Home decoration shops want a large metal wall clock for living rooms and halls, as much a picture as a timepiece. Its dark dial should look as if wet paint were running down it, with the bare wall showing through around and below. The colours are black and gold. Numbers at the four quarters are enough.

The buyer is a householder who sets the time, hangs it alone from one fixing in a plastered wall, and later changes the battery without tools. There is no cable. People pass close by in halls, so it must stay near the wall. It must hang flat and not rock when touched. The room is dry and heated. About 2,000 clocks a year are needed, in batches of a few hundred.

| Need | Target or limit |
|---|---|
| Width and height | 550 to 750 mm |
| Depth from the wall | 45 mm at most |
| Mass with battery | 2.5 kg at most |
| Hanging strength | 4 times the clock's own weight |
| Reading distance | 10 m |
| Timekeeping | within 1 minute a month |
| Battery | one ordinary household cell, lasting 6 months or more |
| Push at the centre from behind, when the battery is fitted | 20 N without lasting bend |
| Drive and battery | not visible from straight ahead |

# The design

**What 10 metres and 2.5 kilograms ask for**

A common rule for signs is a character height of 1/200 of the reading distance, so the numerals must be at least 50 mm high. The eye resolves about one arc minute, which is 2.9 mm at 10 m, so no hand may be narrower than that.

The mass limit rules out a glass cover. A 3 mm glass disc over a 526 mm face weighs about 1.6 kg (π × 263² × 3 mm³ at 2.5 g/cm³). The hands therefore run in the open, where fingers can reach them.

The clock comes to about 1.95 kg, so the hanging load is 4 × 1.95 × 9.81 = 77 N. The other load is the 20 N push from behind.

**Two hoops with the numerals as bridges**

The frame is two concentric hoops of 6 mm mild steel rod, 660 and 526 mm outside. The numerals lie across their front crowns, which are 67 mm apart, and join them. This gives numerals 69 to 72 mm high and needs no spokes.

One alternative is to cut hoops and numerals from a single 2 mm sheet. A strip 6 mm wide and 2 mm thick has a second moment of 4 mm⁴ against out-of-plane bending; the rod has 64 mm⁴. The sheet frame would be floppy, and most of a 660 mm square would become offcut. Thicker rod fails the other way: the two hoops weigh 0.82 kg in 6 mm rod and 1.46 kg in 8 mm, which takes the clock to about 2.6 kg.

The 3 and the 9 lie on their sides with their heads outward, so every numeral spans the gap along its height. One shape then serves as both 6 and 9.

**A thin dial with a stiff back**

The dial fills the upper half of the inner hoop and runs down in drips. It is 0.8 mm cold-rolled steel, about 0.13 m² and 0.8 kg. It sits behind the hoop, because in front it would hide at least half the rod's width along the whole upper half. Its rim passes the rod's crown by 0.5 mm and leaves 2.5 mm of rod bare for fillet welds.

Such a sheet, with a free lower edge just below the shaft, can't take the 20 N push alone. A 1.5 mm dial would weigh 1.5 kg and put the clock over its limit. A flat bar on edge, 516 × 10 × 2 mm, runs across the back instead, 3.2 mm above the movement. Treated as a simple beam it sees 20 × 516 / 4 = 2,580 N mm, or 77 MPa on its 33 mm³, and bends about 1.6 mm. It weighs 81 g.

**Forty millimetres from wall to cap nut**

One minute a month calls for a quartz movement. A bought high-torque unit with an AA cell suits long hands and is set by a wheel at its back. Its case is 55.6 mm square and 15.9 mm thick. The version for thin dials has an 8 mm bush and a shaft 17 mm long. With 5.5 mm of air behind the case, the cap nut ends 40 mm from the wall. A shaft more than 5 mm longer would break the limit.

Letting the case touch the wall would save 5.5 mm, but the clock would then rock on a base 56 mm wide. Instead, a bent keyhole hanger behind the 12 and three rod stubs behind the 3, 6 and 9 reach 23.5 mm back from the outer hoop. The side stubs stand 654 mm apart.

**Long hands on a small motor**

The minute hand reaches 238 mm and the hour hand 161 mm. Both are 0.5 mm aluminium with a pressed rib about 1 mm high. Flat 1 mm sheet would make them about twice as heavy.

The minute hand's blade pulls with about 3.5 N mm when level, and its tail gives back only 0.9. A steel disc of 2.4 g, glued behind the tail 101 mm from the shaft, adds 2.4 N mm and leaves about 0.2. Doing this with a larger aluminium tail disc would take one more than 50 mm across. The hour hand's 1.5 N mm reaches the minute shaft divided by 12, so it needs no tail.

The hour hand grips the movement's 5 mm plastic tube with four sprung fingers, and can be turned on it to match the minute hand. It seats on the tube's step, 0.8 mm in front of the fixed bush. The minute hand has a slot for the flats of the shaft and is clamped by the cap nut. The balance disc passes 2.9 mm in front of the hour hand's rib. The hour hand's 28 mm hub covers the movement's nut and washer.

**Processes for a few hundred at a time**

Batches this small don't justify blanking dies, so all the sheet pieces are laser cut. The hands get a small press tool, because a laser can't raise ribs or a collar. The hoops are rolled, butt welded and trued on a mandrel, with the seam behind the 6.

All frame pieces are steel so that they can be TIG welded from behind, in the grooves between rod and numeral, with the faces left clean. Welding comes before coating, so the black powder covers the heat marks. The numerals are then painted gold. The dial's 8.4 mm hole still clears the 7.9 mm bush after 0.08 mm of powder on each side.

**Order of assembly**

1. Lay the numerals face down in a jig, pin the hoops on them and weld.
2. Weld on the dial, then the brace, hanger and stubs. Dress and flatten the frame, coat it and paint the numerals.
3. Pass the movement with its rubber washer through the dial from behind. Square it up and tighten the nut.
4. Push on the hour hand. Glue the disc to the minute hand, fit the hand and tighten the cap nut.
5. Fit the cell, check a full turn, and hang the clock.

**Check against the brief**

| Target | Verdict |
|---|---|
| 550 to 750 mm | Met: 660 mm |
| Depth 45 mm | Met: 40 mm, at the cap nut |
| Mass 2.5 kg | Met: about 1.95 kg |
| 4 times own weight | To be tested, on one screw and plug in a plastered wall. The hanger's arm sees 77 × 23.5 / 10.7 = 170 MPa, against a yield of 235. Beside the keyhole's slot the same moment would give 247 MPa, so the share that the lower stub takes off the tab must be worked out, or the tab made thicker |
| Read from 10 m | To be tested. Numerals are 69 mm or more and hands 4 mm or more wide, but gold on a pale wall has less contrast than on the dial |
| 1 minute a month | To be tested on the chosen movement |
| One cell, 6 months | One AA cell, changed by hand; life to be tested |
| Hangs flat, no rocking | To be tested. The hanger and the three stubs reach equally far back, but all four rest evenly only if the welded frame is flat, and its flatness limit has yet to be set |
| 20 N push | To be tested. The brace sees 77 MPa; the sheet between brace and movement also flexes, and its stress is still to be calculated |
| Drive hidden | To be tested. From straight ahead the dial covers the case by only 0.7 mm at the tightest place, and a case fitted 3 degrees out of square would show, so the apron must hang lower or the case get a stop against turning |

Some weak spots stay open. From below, the movement can be seen behind the dial's edge. A strip of the black hanger shows between the 1 and the 2. The long right-hand drip ends free, and a few newtons at its tip can bend its neck for good; it should run on to the hoop and be welded, like the left one. The uncovered hands can bend for good under about 1 N at their tips; they need thicker sheet, as deeper ribs would leave the flat hubs just as weak, and a heavier balance disc to match, or the shops must be asked whether they would take them so soft. The cap nut stands 8.5 mm in front of the numerals, so the clock can't be laid on its face for a new cell unless supports taller than that are packed with it.

design.py (build123d, millimetres) builds the pieces and their assembly, and ends with product, the parts list, where each made piece names the folder of its shop programs. Its other words: bodies: what moves as one, the first standing still; joins: how the copies of a body hold; joints: a tree, each at 0 in the pose drawn; holds_by: the pair that keeps a setting, or hand, or load; flexible: thin and springy; couples: gears, screws, belts and cables; order: each copy with the way it comes from, and how far; show: about six seconds of the product at work; stands: false if it is held, hung or bolted down; mounted: what a wall, door or bench holds; yearly: how many are made in a year; spec: the ratings, loads, sizes and flows of such a product.

FILE: design.py
"""Wall clock with a dripping dial, two rod rings, four numerals and a quartz movement."""
from build123d import *


# Each piece is drawn face up: x to the right, y toward the 12, z away from the wall.

# Frame: the hoops are butt welded, trued on a mandrel and held within 0.5 of their radii by the welding jig's pins
OUTER_D = 660
INNER_D = 526
ROD_D = 6
DEPTH = 40
OUTER_R = (OUTER_D - ROD_D) / 2
INNER_R = (INNER_D - ROD_D) / 2

# Wall spacers: stubs of the same rod on the outer ring, behind the thick strokes of 3, 6 and 9, as deep as the hanger
SPACER_ANGLES, SPACER_CHAMFER = (-2, -88, -178), 0.5
WALL_GAP = 5.5  # behind the movement and its setting wheel

# Dial: its rim lies on the crown of the inner ring from behind
DIAL_T = 0.8
WELD_LAND = 2.5  # rod left bare beside the rim for its fillet welds
DIAL_R = INNER_D / 2 - WELD_LAND
DIAL_HOLE_D = 8.4  # takes the movement's 5/16-32 bush after coating
DRIP_ENDS = (190, 348)  # degrees round the rim where the dripping edge starts and ends
DRIPS = [  # from left to right; each curve runs on to a crest or tip, where the edge lies level
    [(-251, -45.5), (-243, -44.5), (-237, -36), (-231, -32)],
    # first drip, and the stub beside it
    [(-225, -39), (-225, -53), (-227, -75), (-223, -83.5), (-219, -76), (-219, -58), (-218, -37), (-210, -28)],
    [(-205, -34), (-203, -43), (-200.5, -47), (-198, -42), (-198, -28), (-199.5, -17), (-197, -5), (-196, 2), (-194, 4.5)],
    # long left drip; its tip runs on behind the ring and is welded there
    [(-189, -2), (-185, -15), (-180, -26), (-179.5, -38), (-178, -53), (-171.5, -73), (-174, -91), (-177, -109),
     (-173.5, -127), (-172, -141), (-177, -158), (-178, -176), (-177, -191), (-170, -198)],
    [(-164, -194), (-161, -184), (-163.5, -162), (-165, -139), (-159.5, -117), (-162, -94), (-163, -76), (-164, -62), (-161, -46),
     (-153, -38), (-145, -36), (-141, -28), (-136, -26)],
    [(-131, -29), (-126, -33.5), (-118, -30), (-113, -24), (-106, -18), (-103, -11.5)],
    # pair of drips
    [(-98.5, -16), (-97, -30), (-92, -39), (-82, -43), (-76, -50), (-78, -61), (-81, -75), (-79, -87), (-74.5, -93)],
    [(-70, -87), (-69.5, -75), (-72, -62), (-71.5, -46), (-69, -42)],
    [(-64, -47), (-61, -59), (-63.5, -86), (-63, -106), (-66, -120), (-61, -128.5)],
    [(-55, -122), (-53, -111), (-57, -94), (-54, -78), (-52, -62), (-56, -46), (-57, -37), (-51, -32)],
    # apron that hides the movement, with its small drip
    [(-44, -37), (-38, -45), (-30, -48.5), (-25.5, -42), (-24.5, -31), (-19, -28.5)],
    [(-9.5, -33), (1, -28.5)],
    [(6, -35), (4.5, -49), (8.5, -58), (11, -50), (9, -37), (11, -30), (17, -28.5)],
    [(27, -28.5), (30, -22), (32, -6), (39, 5)],
    # wavy drip
    [(48, -2), (57, -1), (63, -7), (62, -23), (66, -38), (60, -57), (62, -66), (67, -71)],
    [(69.5, -66), (69, -55), (73, -37), (69.5, -18), (74, -11)],
    # teardrop
    [(83, -16), (87, -28), (92, -38), (100, -40), (103, -50), (98.5, -74), (101, -82), (106.5, -85.5)],
    [(110.5, -79), (107.5, -60), (106.5, -45), (109, -36), (115, -29), (119, -16), (126, -13), (133, -12)],
    # lobe and long right drip
    [(138, -21), (136, -36), (141, -56), (149, -61.5), (156, -58.5), (161, -53)],
    [(166, -60), (168, -81), (162, -102), (168, -122), (168, -145), (170, -167), (176, -175)],
    [(181, -168), (182.5, -148), (175, -118), (172.5, -97), (178.5, -67), (176, -50), (173, -35), (180, -29)],
    # ripples out to the ring
    [(189, -36.5), (197, -36), (204, -47), (213, -51), (222, -46.5), (230, -43.5)],
    [(237, -53), (243, -60), (249, -55), (253, -53)],
]

# Dial brace: flat bar on edge behind the dial, from rim to rim just above the movement
BRACE_L, BRACE_H, BRACE_T, BRACE_Y = 516, 10, 2, 32

# Numerals, about their own middles: each stroke starts where the one before it ends
NUMERAL_T = 2
NUMERAL_R = (OUTER_R + INNER_R) / 2
TWELVE = [
    [(30, -34.5)], [(33, -15)], [(30.5, -15)], [(28, -20.5), (22, -22.5)], [(4, -22.5)],
    [(13, -12.5), (25, -4.5), (33, 5), (35, 15), (30, 28), (17, 34.5), (4, 29), (-1, 16), (1.5, 8),
     (7, 5), (13, 9.5), (12.5, 17), (6, 20)],
    [(8, 25), (14, 27.5), (20.5, 24), (22.5, 14), (17.5, 2), (8, -8), (0, -18), (-5, -29)],
    [(-9, -29)], [(-12, -28), (-13.5, -25)], [(-13.5, 34.5)], [(-17.5, 34.5)],
    [(-20, 27), (-24, 23), (-32, 21)], [(-32, 16.5)], [(-25.5, 16.5)], [(-25.5, -25)],
    [(-27, -28), (-30, -29)], [(-35, -29)], [(-35, -34.5)],
]
THREE = [
    [(19, 5.5), (24, 17), (18.5, 31), (1, 36), (-14, 32), (-20, 20), (-17, 12.5), (-10, 10), (-3, 14.5),
     (-3.5, 22.5), (-10, 26)],
    [(-7, 29.5), (-1, 31), (5.5, 28), (8, 18), (6.5, 8), (2, 4.5), (-5, 4), (-8, 1), (-5, -2), (2, -2.5),
     (5.5, -7), (6.5, -17), (4, -27), (-3, -30), (-8.5, -29.5), (-11.5, -26)],
    [(-8, -22.5), (-8.5, -14), (-15, -10.5), (-22, -13.5), (-24, -22), (-17, -32.5), (-2, -36),
     (16, -31.5), (23.5, -17), (19.5, -5.5), (9, 0)],
]
SIX = [
    [(5, 8), (17.5, 3), (23, -12), (17, -29.5), (1, -35.5), (-14, -29), (-23, -4), (-17, 23), (3, 35.5),
     (15, 32), (19, 22), (16, 16), (10, 14.5), (4.5, 19), (4.5, 24), (7, 28)],
    [(2, 29), (-4.5, 24), (-8, 14), (-7.5, 3)],
]
SIX_EYE_AT = (1.5, -15)
SIX_EYE_RADII = (7, 15.5)

# Hands, along x: the strokes give the upper edge from the hub outward
HAND_T = 0.5
HUB_D = 28
RIB_R, RIB_ROOT_R, RIB_SLOPE = 2.5, 2, 38  # the hollow of a rib, about 1 deep
RIB_START = 11  # the ribs run through the necks into the hubs
MINUTE_ANGLE, HOUR_ANGLE = 60, -48  # clockwise from the 12
HOUR_IN_STEP = -60 + MINUTE_ANGLE / 12  # where the hour hand belongs at ten past ten
MINUTE_REACH, MINUTE_TIP_W, MINUTE_RIB_END = 238, 6, 230
MINUTE_LEAF = [[(12, 6.5)], [(36, 9.5), (64, 10.5), (96, 9), (120, 5.5), (140, 3)]]
TAIL_L, TAIL_W, TAIL_DISC_D, TAIL_RIB_END = 101, 7, 23, 86
HOUR_REACH, HOUR_TIP_W, HOUR_TIP_R, HOUR_RIB_END = 161, 4, 1, 118
HOUR_LEAF = [
    [(13, 5.5)], [(24, 8.5), (39, 10), (56, 8), (72, 4), (86, 3), (100, 3.5)],
    [(104, 8), (109, 9.5), (115, 7.5), (120, 4), (128, 2)],
]
WEIGHT_D, WEIGHT_T = 22, DIAL_T  # balances the minute hand
SLOT_PLAY = 0.05  # of the minute hand's broached slot on the movement's I-shaft

# Collar of the hour hand: four springy fingers, whose tips grip the movement's 5 mm hour tube
COLLAR_ROOT_D, COLLAR_TIP_D, COLLAR_H, COLLAR_BEND_R = 5.1, 4.85, 2.3, 0.5
COLLAR_FOOT_D, FINGER_ROOT_W, FINGER_TIP_W = 8, 3.5, 1.2
SLIT_W, SLIT_REACH, SLIT_END_D = 0.5, 7, 1.5  # the slits run on into the hub, which springs with the fingers
STEP_SINK = 0.2  # the tube's step seats this far inside the collar's rounded mouth

# High torque quartz movement, bought whole with its motor and board; heights count from the front of its case
CASE_W, CASE_T, CASE_CORNER_R = 55.6, 15.9, 3
MOUNT_D, MOUNT_PITCH, MOUNT_H = 7.9, 25.4 / 32, 8  # short 5/16-32 bush for a thin dial
TUBE_D, TUBE_H = 5, 12  # acetal hour tube
TUBE_STEP_D, TUBE_STEP_H = 5.8, 9  # the hour hand is pushed on as far as this step
SHAFT_D, SHAFT_PITCH, SHAFT_H = 4, 0.5, 17  # minute I-shaft
FLATS_W, SHOULDER_H = 2.8, 14
CASE_WALL, PLAY = 1.5, 0.1
MODULE, WHEEL_T, ARBOR_D = 0.4, 1.5, 2  # motion work
PINION_TEETH, MINUTE_WHEEL_TEETH = 15, 45  # 3:1
MINUTE_PINION_TEETH, HOUR_WHEEL_TEETH = 12, 48  # 4:1
WHEEL_SPACING = MODULE * (PINION_TEETH + MINUTE_WHEEL_TEETH) / 2
MINUTE_WHEEL_AT, SETTER_AT = (-WHEEL_SPACING, 0), (-WHEEL_SPACING, WHEEL_SPACING)
SETTER_D, SETTER_T = 14, 2
CELL_D, CELL_L, CELL_PIP_D, CELL_PIP_L = 14.3, 50.3, 5.1, 1.2  # AA cell
BAY_W, BAY_L, BAY_DEPTH, BAY_Y = 15, 53, 14.9, -19  # takes an AA cell
LIP_R, LIP_L = 0.7, 6  # the cell clicks in past two lips on the bay's walls
CONTACT_W, CONTACT_L, CONTACT_T, CONTACT_PRELOAD = 5, 12, 0.3, 0.2
CUSHION_D, CUSHION_T = 22, 1.3  # squeezed from 1.5
WASHER_D, WASHER_T, WASHER_BORE = 14, 0.5, 8.1
NUT_AF, NUT_T = 11.1, 2.4
CAP_D, CAP_RIM_H, CAP_DOME_D = 9, 2, 6
CAP_THREAD_L = 3.2

# Hanger: its keyhole takes a 4.2 pan-head screw
HANGER_W, HANGER_DROP = 16, 21.5
HANGER_T, HANGER_BEND_R = NUMERAL_T, 2
KEY_ENTRY_D, KEY_SLOT_W, KEY_SLOT_L = 11, 5, 12
SCREW_D, SCREW_L, SCREW_HEAD_D, SCREW_HEAD_H, SCREW_PROUD = 4.2, 38, 8, 3.5, 2.5
PLUG_D, PLUG_L, PLUG_BORE = 6, 35, 3.2

# Distances from the back of the movement
HOUR_WHEEL_Z = CASE_T - CASE_WALL - WHEEL_T
PINION_Z = HOUR_WHEEL_Z - PLAY - WHEEL_T
CELL_Z = BAY_DEPTH - BAY_W / 2

# Distances from the wall
CASE_FRONT_Z = WALL_GAP + CASE_T
DIAL_Z = CASE_FRONT_Z + CUSHION_T
RING_Z = DIAL_Z + DIAL_T
NUMERAL_Z = RING_Z + ROD_D
HOUR_Z = CASE_FRONT_Z + TUBE_STEP_H - STEP_SINK
MINUTE_Z = CASE_FRONT_Z + SHOULDER_H
CAP_Z = MINUTE_Z + HAND_T
SCREW_Y = OUTER_R - HANGER_DROP + KEY_SLOT_L + (KEY_SLOT_W - SCREW_D) / 2

UP = (Align.CENTER, Align.CENTER, Align.MIN)
DOWN = (Align.CENTER, Align.CENTER, Align.MAX)


def outline(strokes):
    """The face inside a loop of strokes: one point draws a line, several a smooth curve."""
    with BuildSketch() as sketch:
        with BuildLine():
            for before, stroke in zip(strokes[-1:] + strokes, strokes):
                (Line if len(stroke) == 1 else Spline)(before[-1], *stroke)
        make_face()
    return sketch.sketch


def ring(radius):
    """A hoop of rod, whose butt weld is dressed flush."""
    with BuildPart() as part:
        Torus(radius, ROD_D / 2, align=UP)
    return part.part


def make_outer_ring():
    return ring(OUTER_R)


def make_inner_ring():
    return ring(INNER_R)


def make_wall_spacer():
    with BuildPart() as part:
        Cylinder(ROD_D / 2, RING_Z, align=UP)
        chamfer(part.edges().filter_by(GeomType.CIRCLE), SPACER_CHAMFER)
    return part.part


def make_dial():
    left, right = (Vector(DIAL_R, 0).rotate(Axis.Z, angle) for angle in DRIP_ENDS)
    with BuildPart() as part:
        with BuildSketch():
            with BuildLine():
                for before, curve in zip([[left], *DRIPS], DRIPS):
                    Spline(before[-1], *curve, tangents=((1, 0), (1, 0)), tangent_scalars=(1, 1))
                Line(DRIPS[-1][-1], right)
                ThreePointArc(right, (0, DIAL_R), left)
            make_face()
            Circle(DIAL_HOLE_D / 2, mode=Mode.SUBTRACT)
        extrude(amount=DIAL_T)
    return part.part


def make_dial_brace():
    with BuildPart() as part:
        Box(BRACE_L, BRACE_T, BRACE_H)
    return part.part


def make_numeral_twelve():
    with BuildPart() as part:
        extrude(outline(TWELVE), NUMERAL_T)
    return part.part


def make_numeral_three():
    with BuildPart() as part:
        extrude(outline(THREE), NUMERAL_T)
    return part.part


def make_numeral_six_nine():
    with BuildPart() as part:
        with BuildSketch():
            add(outline(SIX))
            with Locations(SIX_EYE_AT):
                Ellipse(*SIX_EYE_RADII, mode=Mode.SUBTRACT)
        extrude(amount=NUMERAL_T)
    return part.part


def keyhole_tab(length):
    """The hanger's round-ended strip, from the keyhole's entry upward."""
    with BuildSketch() as sketch:
        Circle(HANGER_W / 2)
        Rectangle(HANGER_W, length, align=(Align.CENTER, Align.MIN))
        Circle(KEY_ENTRY_D / 2, mode=Mode.SUBTRACT)
        with Locations((0, KEY_SLOT_L / 2)):
            SlotCenterToCenter(KEY_SLOT_L, KEY_SLOT_W, rotation=90, mode=Mode.SUBTRACT)
    return sketch.sketch


def make_hanger():
    """The tab lies on the wall; its arm reaches forward to the back of the outer ring."""
    top = HANGER_DROP + HANGER_T / 2
    with BuildPart() as part:
        extrude(keyhole_tab(top), HANGER_T)
        with Locations((0, HANGER_DROP)):
            Box(HANGER_W, HANGER_T, RING_Z, align=UP)
        for corner, radius in (((0, top - HANGER_T, HANGER_T), HANGER_BEND_R), ((0, top, 0), HANGER_BEND_R + HANGER_T)):
            fillet(part.edges().filter_by(Axis.X).sort_by_distance(corner)[0], radius)
    return part.part


def rib(start, end, skin):
    """The round-ended ridge that a rib is formed on, or with a skin of HAND_T the rib's outside."""
    with BuildPart() as part:
        with BuildSketch(Plane.YZ.offset(start)):
            with BuildLine():
                root = JernArc((0, skin), (1, 0), RIB_ROOT_R - skin, RIB_SLOPE)
                crown = JernArc(root @ 1, root % 1, RIB_R + skin, -RIB_SLOPE)
                Polyline(crown @ 1, ((crown @ 1).X, skin - HAND_T), (0, skin - HAND_T), root @ 0)
            add(Pos(X=-(crown @ 1).X) * make_face(mode=Mode.PRIVATE))
        revolve(axis=Axis((start, 0, 0), (0, 0, -1)), revolution_arc=180)
        extrude(part.faces().sort_by(Axis.X)[-1], (end - start) / 2)
        mirror(about=Plane.YZ.offset((start + end) / 2))
    return part.part


def leaf(strokes):
    """The swelling blade of a hand, alike on both sides of x."""
    with BuildSketch() as sketch:
        add(outline([*strokes, [(strokes[-1][-1][0], 0)], [(0, 0)]]))
        mirror(about=Plane.XZ)
    return sketch.sketch


HOUR_RIBS = [(RIB_START, HOUR_RIB_END)]
MINUTE_RIBS = [(RIB_START, MINUTE_RIB_END), (-TAIL_RIB_END, -RIB_START)]


def slits():
    with BuildSketch() as sketch:
        with PolarLocations(SLIT_REACH, 4, start_angle=45):
            Rectangle(SLIT_REACH, SLIT_W, align=(Align.MAX, Align.CENTER))
            Circle(SLIT_END_D / 2)
    return sketch.sketch


def hour_blank(hole_d):
    with BuildSketch() as sketch:
        Circle(HUB_D / 2)
        add(leaf(HOUR_LEAF))
        Rectangle(HOUR_REACH, HOUR_TIP_W, align=(Align.MIN, Align.CENTER))
        fillet(sketch.vertices().group_by(Axis.X)[-1], HOUR_TIP_R)
        Circle(hole_d / 2, mode=Mode.SUBTRACT)
        add(slits(), mode=Mode.SUBTRACT)
    return sketch.sketch


def minute_blank():
    with BuildSketch() as sketch:
        Circle(HUB_D / 2)
        add(leaf(MINUTE_LEAF))
        SlotOverall(MINUTE_REACH, MINUTE_TIP_W, align=(Align.MIN, Align.CENTER))
        Rectangle(TAIL_L, TAIL_W, align=(Align.MAX, Align.CENTER))
        with Locations((-TAIL_L, 0)):
            Circle(TAIL_DISC_D / 2)
    return sketch.sketch


def flatted(play=0):
    """The section of the minute I-shaft's end."""
    with BuildSketch() as sketch:
        Circle((SHAFT_D + play) / 2)
        Rectangle(2 * SHAFT_D, FLATS_W + play, mode=Mode.INTERSECT)
    return sketch.sketch


def hand(blank, ribs):
    with BuildPart() as part:
        extrude(blank, HAND_T)
        for span in ribs:
            add(rib(*span, HAND_T))
            add(rib(*span, 0), mode=Mode.SUBTRACT)
    return part.part


def collar_form(skin):
    """The tapered peg that the collar is formed on, or with a skin of HAND_T the collar's outside."""
    lean = (COLLAR_ROOT_D - COLLAR_TIP_D) / 2 / COLLAR_H
    knee = (COLLAR_ROOT_D / 2 + skin * (1 - lean), skin)
    with BuildPart() as part:
        with BuildSketch(Plane.XZ) as section:
            Polygon((0, -HAND_T), (COLLAR_FOOT_D / 2, -HAND_T), (COLLAR_FOOT_D / 2, skin), knee,
                    (COLLAR_TIP_D / 2 + skin, COLLAR_H), (0, COLLAR_H), align=None)
            fillet(section.vertices().sort_by_distance(knee)[0], COLLAR_BEND_R + HAND_T - skin)
        revolve()
    return part.part


def collar():
    """The tapered fingers rise toward the front and lean inward; their bend leads the tube in from behind."""
    with BuildPart() as part:
        for side in (Plane.XZ, Plane.YZ):
            with BuildSketch(side):
                Polygon((0, 0), (COLLAR_FOOT_D, 0), (COLLAR_FOOT_D, HAND_T), (FINGER_ROOT_W / 2, HAND_T + COLLAR_BEND_R / 2),
                        (FINGER_TIP_W / 2, COLLAR_H), (0, COLLAR_H), align=None)
                mirror(about=Plane.YZ)
            extrude(amount=COLLAR_FOOT_D, both=True)
        add(collar_form(HAND_T), mode=Mode.INTERSECT)
        add(collar_form(0), mode=Mode.SUBTRACT)
        extrude(slits(), COLLAR_H, mode=Mode.SUBTRACT)
    return part.part


def make_hour_hand():
    with BuildPart() as part:
        add(hand(hour_blank(COLLAR_FOOT_D), HOUR_RIBS))
        add(collar())
    return part.part


def make_minute_hand():
    with BuildPart() as part:
        add(hand(minute_blank(), MINUTE_RIBS))
        extrude(flatted(SLOT_PLAY), HAND_T, mode=Mode.SUBTRACT)
    return part.part


def make_balance_weight():
    with BuildPart() as part:
        Cylinder(WEIGHT_D / 2, WEIGHT_T, align=UP)
    return part.part


def wheel(teeth):
    """A clock wheel with round-tipped teeth, one of them on +x."""
    radius = MODULE * teeth / 2
    with BuildSketch() as sketch:
        Circle(radius - 1.25 * MODULE)
        with PolarLocations(radius - MODULE, teeth):
            SlotOverall(4 * MODULE, 1.3 * MODULE)
    return sketch.sketch


def make_movement():
    """The case, with its back on z = 0: threaded bush, room for the motion work, cell bay."""
    room_r = MODULE * (HOUR_WHEEL_TEETH / 2 + 2)
    with BuildPart() as part:
        with BuildSketch():
            RectangleRounded(CASE_W, CASE_W, CASE_CORNER_R)
        extrude(amount=CASE_T)
        Cylinder(MOUNT_D / 2, CASE_T + MOUNT_H, align=UP)
        with Locations((0, 0, PINION_Z - PLAY)):
            Cylinder((TUBE_STEP_D + PLAY) / 2, DEPTH, align=UP, mode=Mode.SUBTRACT)
            with Locations((0, 0), MINUTE_WHEEL_AT, SETTER_AT):
                Cylinder(room_r, 2 * WHEEL_T + 3 * PLAY, align=UP, mode=Mode.SUBTRACT)
        with Locations(MINUTE_WHEEL_AT):
            Cylinder(ARBOR_D / 2, CASE_T, align=UP)
        with Locations(SETTER_AT):
            Cylinder((ARBOR_D + PLAY) / 2, PINION_Z, align=UP, mode=Mode.SUBTRACT)
            Cylinder(room_r, SETTER_T + PLAY, align=UP, mode=Mode.SUBTRACT)
        with Locations((0, BAY_Y)):
            Box(BAY_L, BAY_W, BAY_DEPTH, align=UP, mode=Mode.SUBTRACT)
        with Locations((0, BAY_Y, CELL_Z - CELL_D / 5)), GridLocations(0, BAY_W, 1, 2):
            Cylinder(LIP_R, LIP_L, rotation=(0, 90, 0))
    return part.part


def make_minute_shaft():
    with BuildPart() as part:
        extrude(wheel(PINION_TEETH), WHEEL_T)
        Cylinder(SHAFT_D / 2, CASE_T + SHOULDER_H - PINION_Z, align=UP)
        extrude(flatted(), CASE_T + SHAFT_H - PINION_Z)
    return part.part


def make_minute_wheel():
    with BuildPart() as part:
        extrude(wheel(MINUTE_WHEEL_TEETH), WHEEL_T)
        extrude(wheel(MINUTE_PINION_TEETH), 2 * WHEEL_T + PLAY)
        Hole((ARBOR_D + PLAY) / 2)
    return part.part


def make_hour_tube():
    with BuildPart() as part:
        extrude(wheel(HOUR_WHEEL_TEETH), WHEEL_T)
        Cylinder(TUBE_STEP_D / 2, CASE_T + TUBE_STEP_H - HOUR_WHEEL_Z, align=UP)
        Cylinder(TUBE_D / 2, CASE_T + TUBE_H - HOUR_WHEEL_Z, align=UP)
        Hole((SHAFT_D + PLAY) / 2)
    return part.part


def make_setting_wheel():
    with BuildPart() as part:
        Cylinder(SETTER_D / 2, SETTER_T, align=UP)
        Cylinder(ARBOR_D / 2, PINION_Z, align=UP)
        extrude(Pos(Z=PINION_Z) * wheel(PINION_TEETH), WHEEL_T)
    return part.part


def make_cell_contact():
    """A bowed leaf on the end wall of the bay, which presses on the cell."""
    bow = (BAY_L - CELL_L) / 2 + CONTACT_PRELOAD - CONTACT_T
    with BuildPart() as part:
        with BuildLine(Plane.XZ.offset(CONTACT_W / 2)) as arc:
            ThreePointArc((0, -CONTACT_L / 2), (bow, 0), (0, CONTACT_L / 2))
        extrude(Face.extrude(arc.edge(), (CONTACT_T, 0, 0)), CONTACT_W, dir=(0, 1, 0))
    return part.part


def sleeve(outside, bore, length):
    with BuildPart() as part:
        Cylinder(outside / 2, length, align=UP)
        Hole(bore / 2)
    return part.part


def make_cushion_washer():
    return sleeve(CUSHION_D, WASHER_BORE, CUSHION_T)


def make_dial_washer():
    return sleeve(WASHER_D, WASHER_BORE, WASHER_T)


def make_wall_plug():
    return sleeve(PLUG_D, PLUG_BORE, PLUG_L)


def make_hex_nut():
    with BuildPart() as part:
        with BuildSketch():
            RegularPolygon(NUT_AF / 2, 6, major_radius=False)
        extrude(amount=NUT_T)
        Hole(MOUNT_D / 2)
    return part.part


def make_cap_nut():
    height = DEPTH - CAP_Z
    with BuildPart() as part:
        Cylinder(CAP_DOME_D / 2, height, align=UP)
        fillet(part.edges().sort_by(Axis.Z)[-1], CAP_RIM_H)
        Cylinder(CAP_D / 2, CAP_RIM_H, align=UP)
        Cylinder(SHAFT_D / 2, CAP_THREAD_L, align=UP, mode=Mode.SUBTRACT)
    return part.part

def make_cell():
    with BuildPart() as part:
        Cylinder(CELL_D / 2, CELL_L - CELL_PIP_L, align=UP)
        Cylinder(CELL_PIP_D / 2, CELL_L, align=UP)
    return part.part


def make_wall_screw():
    with BuildPart() as part:
        Cylinder(SCREW_HEAD_D / 2, SCREW_HEAD_H, align=UP)
        fillet(part.edges().sort_by(Axis.Z)[-1], SCREW_HEAD_H / 2)
        Cylinder(SCREW_D / 2, SCREW_L, align=DOWN)
        chamfer(part.edges().sort_by(Axis.Z)[0], SCREW_D / 3)
    return part.part


def meshed(turn, teeth, driven_teeth, bearing):
    """The turn of a wheel in mesh with a driver at this turn; it lies at this bearing from the driver."""
    return bearing + 180 + (180 + (bearing - turn) * teeth) / driven_teeth


if __name__ == "__main__":
    face = Location((0, 0, OUTER_D / 2), (90, 0, 0))  # the wall is y = 0
    case = face * Pos(Z=WALL_GAP)
    hour = face * Rot(Z=90 - HOUR_ANGLE)
    minute = face * Rot(Z=90 - MINUTE_ANGLE)
    wheel_turn = meshed(90 - MINUTE_ANGLE, PINION_TEETH, MINUTE_WHEEL_TEETH, 180)
    tube_turn = meshed(wheel_turn, MINUTE_PINION_TEETH, HOUR_WHEEL_TEETH, 0)
    setter_turn = meshed(wheel_turn, MINUTE_WHEEL_TEETH, PINION_TEETH, 90)
    six_nine, spacer, contact = make_numeral_six_nine(), make_wall_spacer(), make_cell_contact()
    assembly = Compound(children=[
        face * Pos(Z=RING_Z) * make_outer_ring(),  # Outer ring-1
        face * Pos(Z=RING_Z) * make_inner_ring(),  # Inner ring-1
        face * Pos(Z=DIAL_Z) * make_dial(),  # Dial-1
        face * Pos(0, BRACE_Y, DIAL_Z - BRACE_H / 2) * make_dial_brace(),  # Dial brace-1
        face * Pos(0, NUMERAL_R, NUMERAL_Z) * make_numeral_twelve(),  # Numeral twelve-1
        face * Rot(Z=-90) * Pos(0, NUMERAL_R, NUMERAL_Z) * make_numeral_three(),  # Numeral three-1
        *[face * Rot(Z=turn) * Pos(0, -NUMERAL_R, NUMERAL_Z) * six_nine for turn in (0, -90)],  # Numeral six nine
        face * Pos(Y=OUTER_R - HANGER_DROP) * make_hanger(),  # Hanger-1
        *[face * Rot(Z=turn) * Pos(X=OUTER_R) * spacer for turn in SPACER_ANGLES],  # Wall spacer
        case * make_movement(),  # Movement-1
        minute * Pos(Z=WALL_GAP + PINION_Z) * make_minute_shaft(),  # Minute shaft-1
        case * Pos(*MINUTE_WHEEL_AT, PINION_Z) * Rot(Z=wheel_turn) * make_minute_wheel(),  # Minute wheel-1
        case * Pos(Z=HOUR_WHEEL_Z) * Rot(Z=tube_turn) * make_hour_tube(),  # Hour tube-1
        case * Pos(*SETTER_AT) * Rot(Z=setter_turn) * make_setting_wheel(),  # Setting wheel-1
        *[case * Pos(0, BAY_Y, CELL_Z) * Rot(Z=turn) * Pos(X=-BAY_L / 2) * contact for turn in (0, 180)],  # Cell contact
        case * Pos(-CELL_L / 2, BAY_Y, CELL_Z) * Rot(Y=90) * make_cell(),  # Cell-1
        case * Pos(Z=CASE_T) * make_cushion_washer(),  # Cushion washer-1
        face * Pos(Z=RING_Z) * make_dial_washer(),  # Dial washer-1
        face * Pos(Z=RING_Z + WASHER_T) * make_hex_nut(),  # Hex nut-1
        hour * Pos(Z=HOUR_Z) * make_hour_hand(),  # Hour hand-1
        minute * Pos(Z=MINUTE_Z) * make_minute_hand(),  # Minute hand-1
        minute * Pos(-TAIL_L, 0, MINUTE_Z - WEIGHT_T) * make_balance_weight(),  # Balance weight-1
        minute * Pos(Z=CAP_Z) * make_cap_nut(),  # Cap nut-1
        face * Pos(0, SCREW_Y, SCREW_PROUD) * make_wall_screw(),  # Wall screw-1
        face * Pos(0, SCREW_Y, -PLUG_L) * make_wall_plug(),  # Wall plug-1
    ])

BLACK, GOLD, PALE_GOLD = "black paint", "#d39a35 paint", "#e3b466 anodised aluminium"  # the black is a powder coat
MOVEMENT = f"high torque quartz clock movement 1.5 V, with AA cell holder, 5/16-32 bush, {SHAFT_H} mm I-shaft"
CENTRE = [0, 0, OUTER_D / 2]
FRONT, BACK = [0, -1, 0], [0, 1, 0]
NUMERALS = ["Numeral twelve-1", "Numeral three-1", "Numeral six nine-1", "Numeral six nine-2"]
SPACERS = ["Wall spacer-1", "Wall spacer-2", "Wall spacer-3"]


def thread(male, d, pitch, start, end):
    return [{"male": male, "d": d, "pitch": pitch, "from": [0, 0, start], "to": [0, 0, end]}]


product = {
    "name": "Dripping wall clock",
    "yearly": 2000,
    "pieces": {
        "Outer ring": {"folder": "outer_ring", "material": "mild steel S235", "finish": BLACK},
        "Inner ring": {"folder": "inner_ring", "material": "mild steel S235", "finish": BLACK},
        "Dial": {"folder": "dial", "material": "steel DC01", "finish": BLACK},
        "Dial brace": {"folder": "dial_brace", "material": "mild steel S235", "finish": BLACK},
        "Numeral twelve": {"folder": "numeral_twelve", "material": "mild steel S235", "finish": GOLD},
        "Numeral three": {"folder": "numeral_three", "material": "mild steel S235", "finish": GOLD},
        "Numeral six nine": {"folder": "numeral_six_nine", "material": "mild steel S235", "finish": GOLD},
        "Hanger": {"folder": "hanger", "material": "mild steel S235", "finish": BLACK},
        "Wall spacer": {"folder": "wall_spacer", "material": "mild steel S235", "finish": BLACK},
        "Hour hand": {"folder": "hour_hand", "material": "aluminium 5052-H32", "finish": PALE_GOLD},
        "Minute hand": {"folder": "minute_hand", "material": "aluminium 5052-H32", "finish": PALE_GOLD},
        "Balance weight": {"folder": "balance_weight", "material": "steel DC01", "finish": "zinc steel"},
        # one bought unit; its motor, board, fast wheels and friction clutch are left undrawn
        "Movement": {"bought": MOVEMENT, "material": "ABS", "finish": "black plastic", "grams": 35,
                     "threads": thread(True, MOUNT_D, MOUNT_PITCH, CASE_T, CASE_T + MOUNT_H)},
        "Hour tube": {"bought": MOVEMENT, "material": "acetal (POM)", "finish": "white plastic", "grams": 0.8},
        "Minute shaft": {"bought": MOVEMENT, "material": "brass C360", "finish": "brass", "grams": 3,
                         "threads": thread(True, SHAFT_D, SHAFT_PITCH, CASE_T + SHOULDER_H - PINION_Z, CASE_T + SHAFT_H - PINION_Z)},
        "Minute wheel": {"bought": MOVEMENT, "material": "acetal (POM)", "finish": "white plastic", "grams": 0.5},
        "Cell contact": {"bought": MOVEMENT, "material": "stainless spring steel 301", "finish": "chrome", "grams": 0.2, "flexible": True},
        "Setting wheel": {"bought": MOVEMENT, "material": "acetal (POM)", "finish": "dark grey plastic", "grams": 0.6},
        "Cell": {"bought": "CELL AA"},
        "Cushion washer": {"bought": "clock movement rubber washer", "material": "rubber", "finish": "black rubber", "grams": 0.6},
        "Dial washer": {"bought": "clock movement brass washer", "material": "brass C260", "finish": "brass", "grams": 0.4},
        "Hex nut": {"bought": "clock movement hex nut 5/16-32", "material": "brass C360", "finish": "brass", "grams": 1.2,
                    "threads": thread(False, MOUNT_D, MOUNT_PITCH, 0, NUT_T)},
        "Cap nut": {"bought": "clock minute hand cap nut", "material": "brass C360", "finish": "brass", "grams": 1.2,
                    "threads": thread(False, SHAFT_D, SHAFT_PITCH, 0, CAP_THREAD_L)},
        "Wall screw": {"bought": f"TAPPING {SCREW_D}x{SCREW_L}"},
        "Wall plug": {"bought": f"nylon wall plug {PLUG_D} x {PLUG_L}", "material": "PA6", "finish": "grey plastic", "grams": 0.8},
    },
    "bodies": {
        "frame": ["Outer ring-1"],
        "hour": ["Hour tube-1"],
        "hour pointer": ["Hour hand-1"],
        "minute": ["Minute shaft-1", "Minute hand-1", "Balance weight-1", "Cap nut-1"],
        "idler": ["Minute wheel-1"],
        "setter": ["Setting wheel-1"],
    },
    "joins": [
        # each ring is also butt welded to itself behind the 6, and is drawn closed
        # all welds are TIG with filler, laid from behind while the frame lies face down in its jig
        # a 2 mm bead, 20 long (4 at the tip of the 1), fills the groove between rod and numeral on the side toward the other ring
        *[[numeral, hoop, "weld"] for hoop in ("Outer ring-1", "Inner ring-1") for numeral in NUMERALS],
        ["Dial-1", "Inner ring-1", "weld"],  # edge fillets 6 long: every 70 of the rim, at the brace's ends and at the long left drip
        ["Dial brace-1", "Dial-1", "weld"],  # fillets 6 long: at both ends, and every 65 on the side away from the movement
        ["Hanger-1", "Outer ring-1", "weld"],  # above and below the arm
        *[[spacer, "Outer ring-1", "weld"] for spacer in SPACERS],  # on both sides of the crown
        ["Balance weight-1", "Minute hand-1", "glue"],
        ["Cell-1", "Movement-1", "snap"],  # behind the bay's lips
        ["Hanger-1", "Wall screw-1", "rests"],  # the three spacers also lean on the wall
    ],
    "joints": [
        {"name": "minutes", "type": "hinge", "on": "frame", "moves": "minute", "at": CENTRE, "axis": BACK,
         "holds_by": ["Minute shaft-1", "Movement-1"]},  # the motor's rotor holds it, through the train and clutch
        {"name": "hours", "type": "hinge", "on": "frame", "moves": "hour", "at": CENTRE, "axis": BACK},
        {"name": "hour setting", "type": "hinge", "on": "hour", "moves": "hour pointer", "at": CENTRE, "axis": BACK,
         "holds_by": ["Hour hand-1", "Hour tube-1"]},  # the friction of the collar's fingers, which also keeps the hand on
        {"name": "motion work", "type": "hinge", "on": "frame", "moves": "idler",
         "at": [MINUTE_WHEEL_AT[0], 0, OUTER_D / 2], "axis": BACK},
        {"name": "setting", "type": "hinge", "on": "frame", "moves": "setter",
         "at": [SETTER_AT[0], 0, OUTER_D / 2 + SETTER_AT[1]], "axis": BACK},
    ],
    "couples": [  # the motion work inside the movement
        {"follows": "motion work", "drive": "minutes", "ratio": -PINION_TEETH / MINUTE_WHEEL_TEETH,
         "between": ["Minute wheel-1", "Minute shaft-1"]},
        {"follows": "hours", "drive": "motion work", "ratio": -MINUTE_PINION_TEETH / HOUR_WHEEL_TEETH,
         "between": ["Hour tube-1", "Minute wheel-1"]},
        {"follows": "setting", "drive": "motion work", "ratio": -MINUTE_WHEEL_TEETH / PINION_TEETH,
         "between": ["Setting wheel-1", "Minute wheel-1"]},
    ],
    "order": [
        {"group": "minute hand", "steps": [{"put": ["Minute hand-1"]}, {"put": ["Balance weight-1"], "from": BACK, "travel": 10}]},
        {"group": "clock", "steps": [
            {"put": NUMERALS},  # face down, in the nests of the welding jig
            {"put": ["Outer ring-1", "Inner ring-1"], "from": BACK, "travel": 20},
            {"put": ["Dial-1"], "from": BACK, "travel": 20},
            {"put": ["Dial brace-1", "Hanger-1", *SPACERS], "from": BACK, "travel": 20},  # the welded frame is coated before the rest goes on
            {"put": ["Cushion washer-1"], "from": BACK, "travel": 30},  # it rides in on the movement's bush
            {"put": ["Movement-1", "Minute shaft-1", "Minute wheel-1", "Hour tube-1", "Setting wheel-1",
                     "Cell contact-1", "Cell contact-2"], "from": BACK, "travel": 50},
            {"put": ["Dial washer-1"], "from": FRONT, "travel": 30},
            {"put": ["Hex nut-1"], "from": FRONT, "travel": 30},
            {"put": ["Hour hand-1"], "from": FRONT, "travel": 20},
            {"put": ["@minute hand"], "from": FRONT, "travel": 20},
            {"put": ["Cap nut-1"], "from": FRONT, "travel": 20},
            {"put": ["Cell-1"], "from": BACK, "travel": 30},
        ]},
        {"put": ["Wall plug-1"]},
        {"put": ["Wall screw-1"], "from": FRONT, "travel": 40},
        {"put": ["@clock"], "path": [[0, 0, KEY_SLOT_L], [0, -20, 0]]},
    ],
    "show": [{"move": {"hour setting": HOUR_IN_STEP - HOUR_ANGLE}, "seconds": 0.5},
             {"move": {"minutes": 1080}, "seconds": 5.5, "steady": True}],
    "stands": False,
    "mounted": ["Wall plug-1", "Wall screw-1"],
    "spec": {"size": [OUTER_D, DEPTH + PLUG_L, OUTER_D], "grams": 1950, "volts": 1.5,  # the depth includes the wall plug
             "loads": [{"on": "Inner ring-1", "newtons": 77, "way": [0, 0, -1]}]},  # four times the clock's weight
}
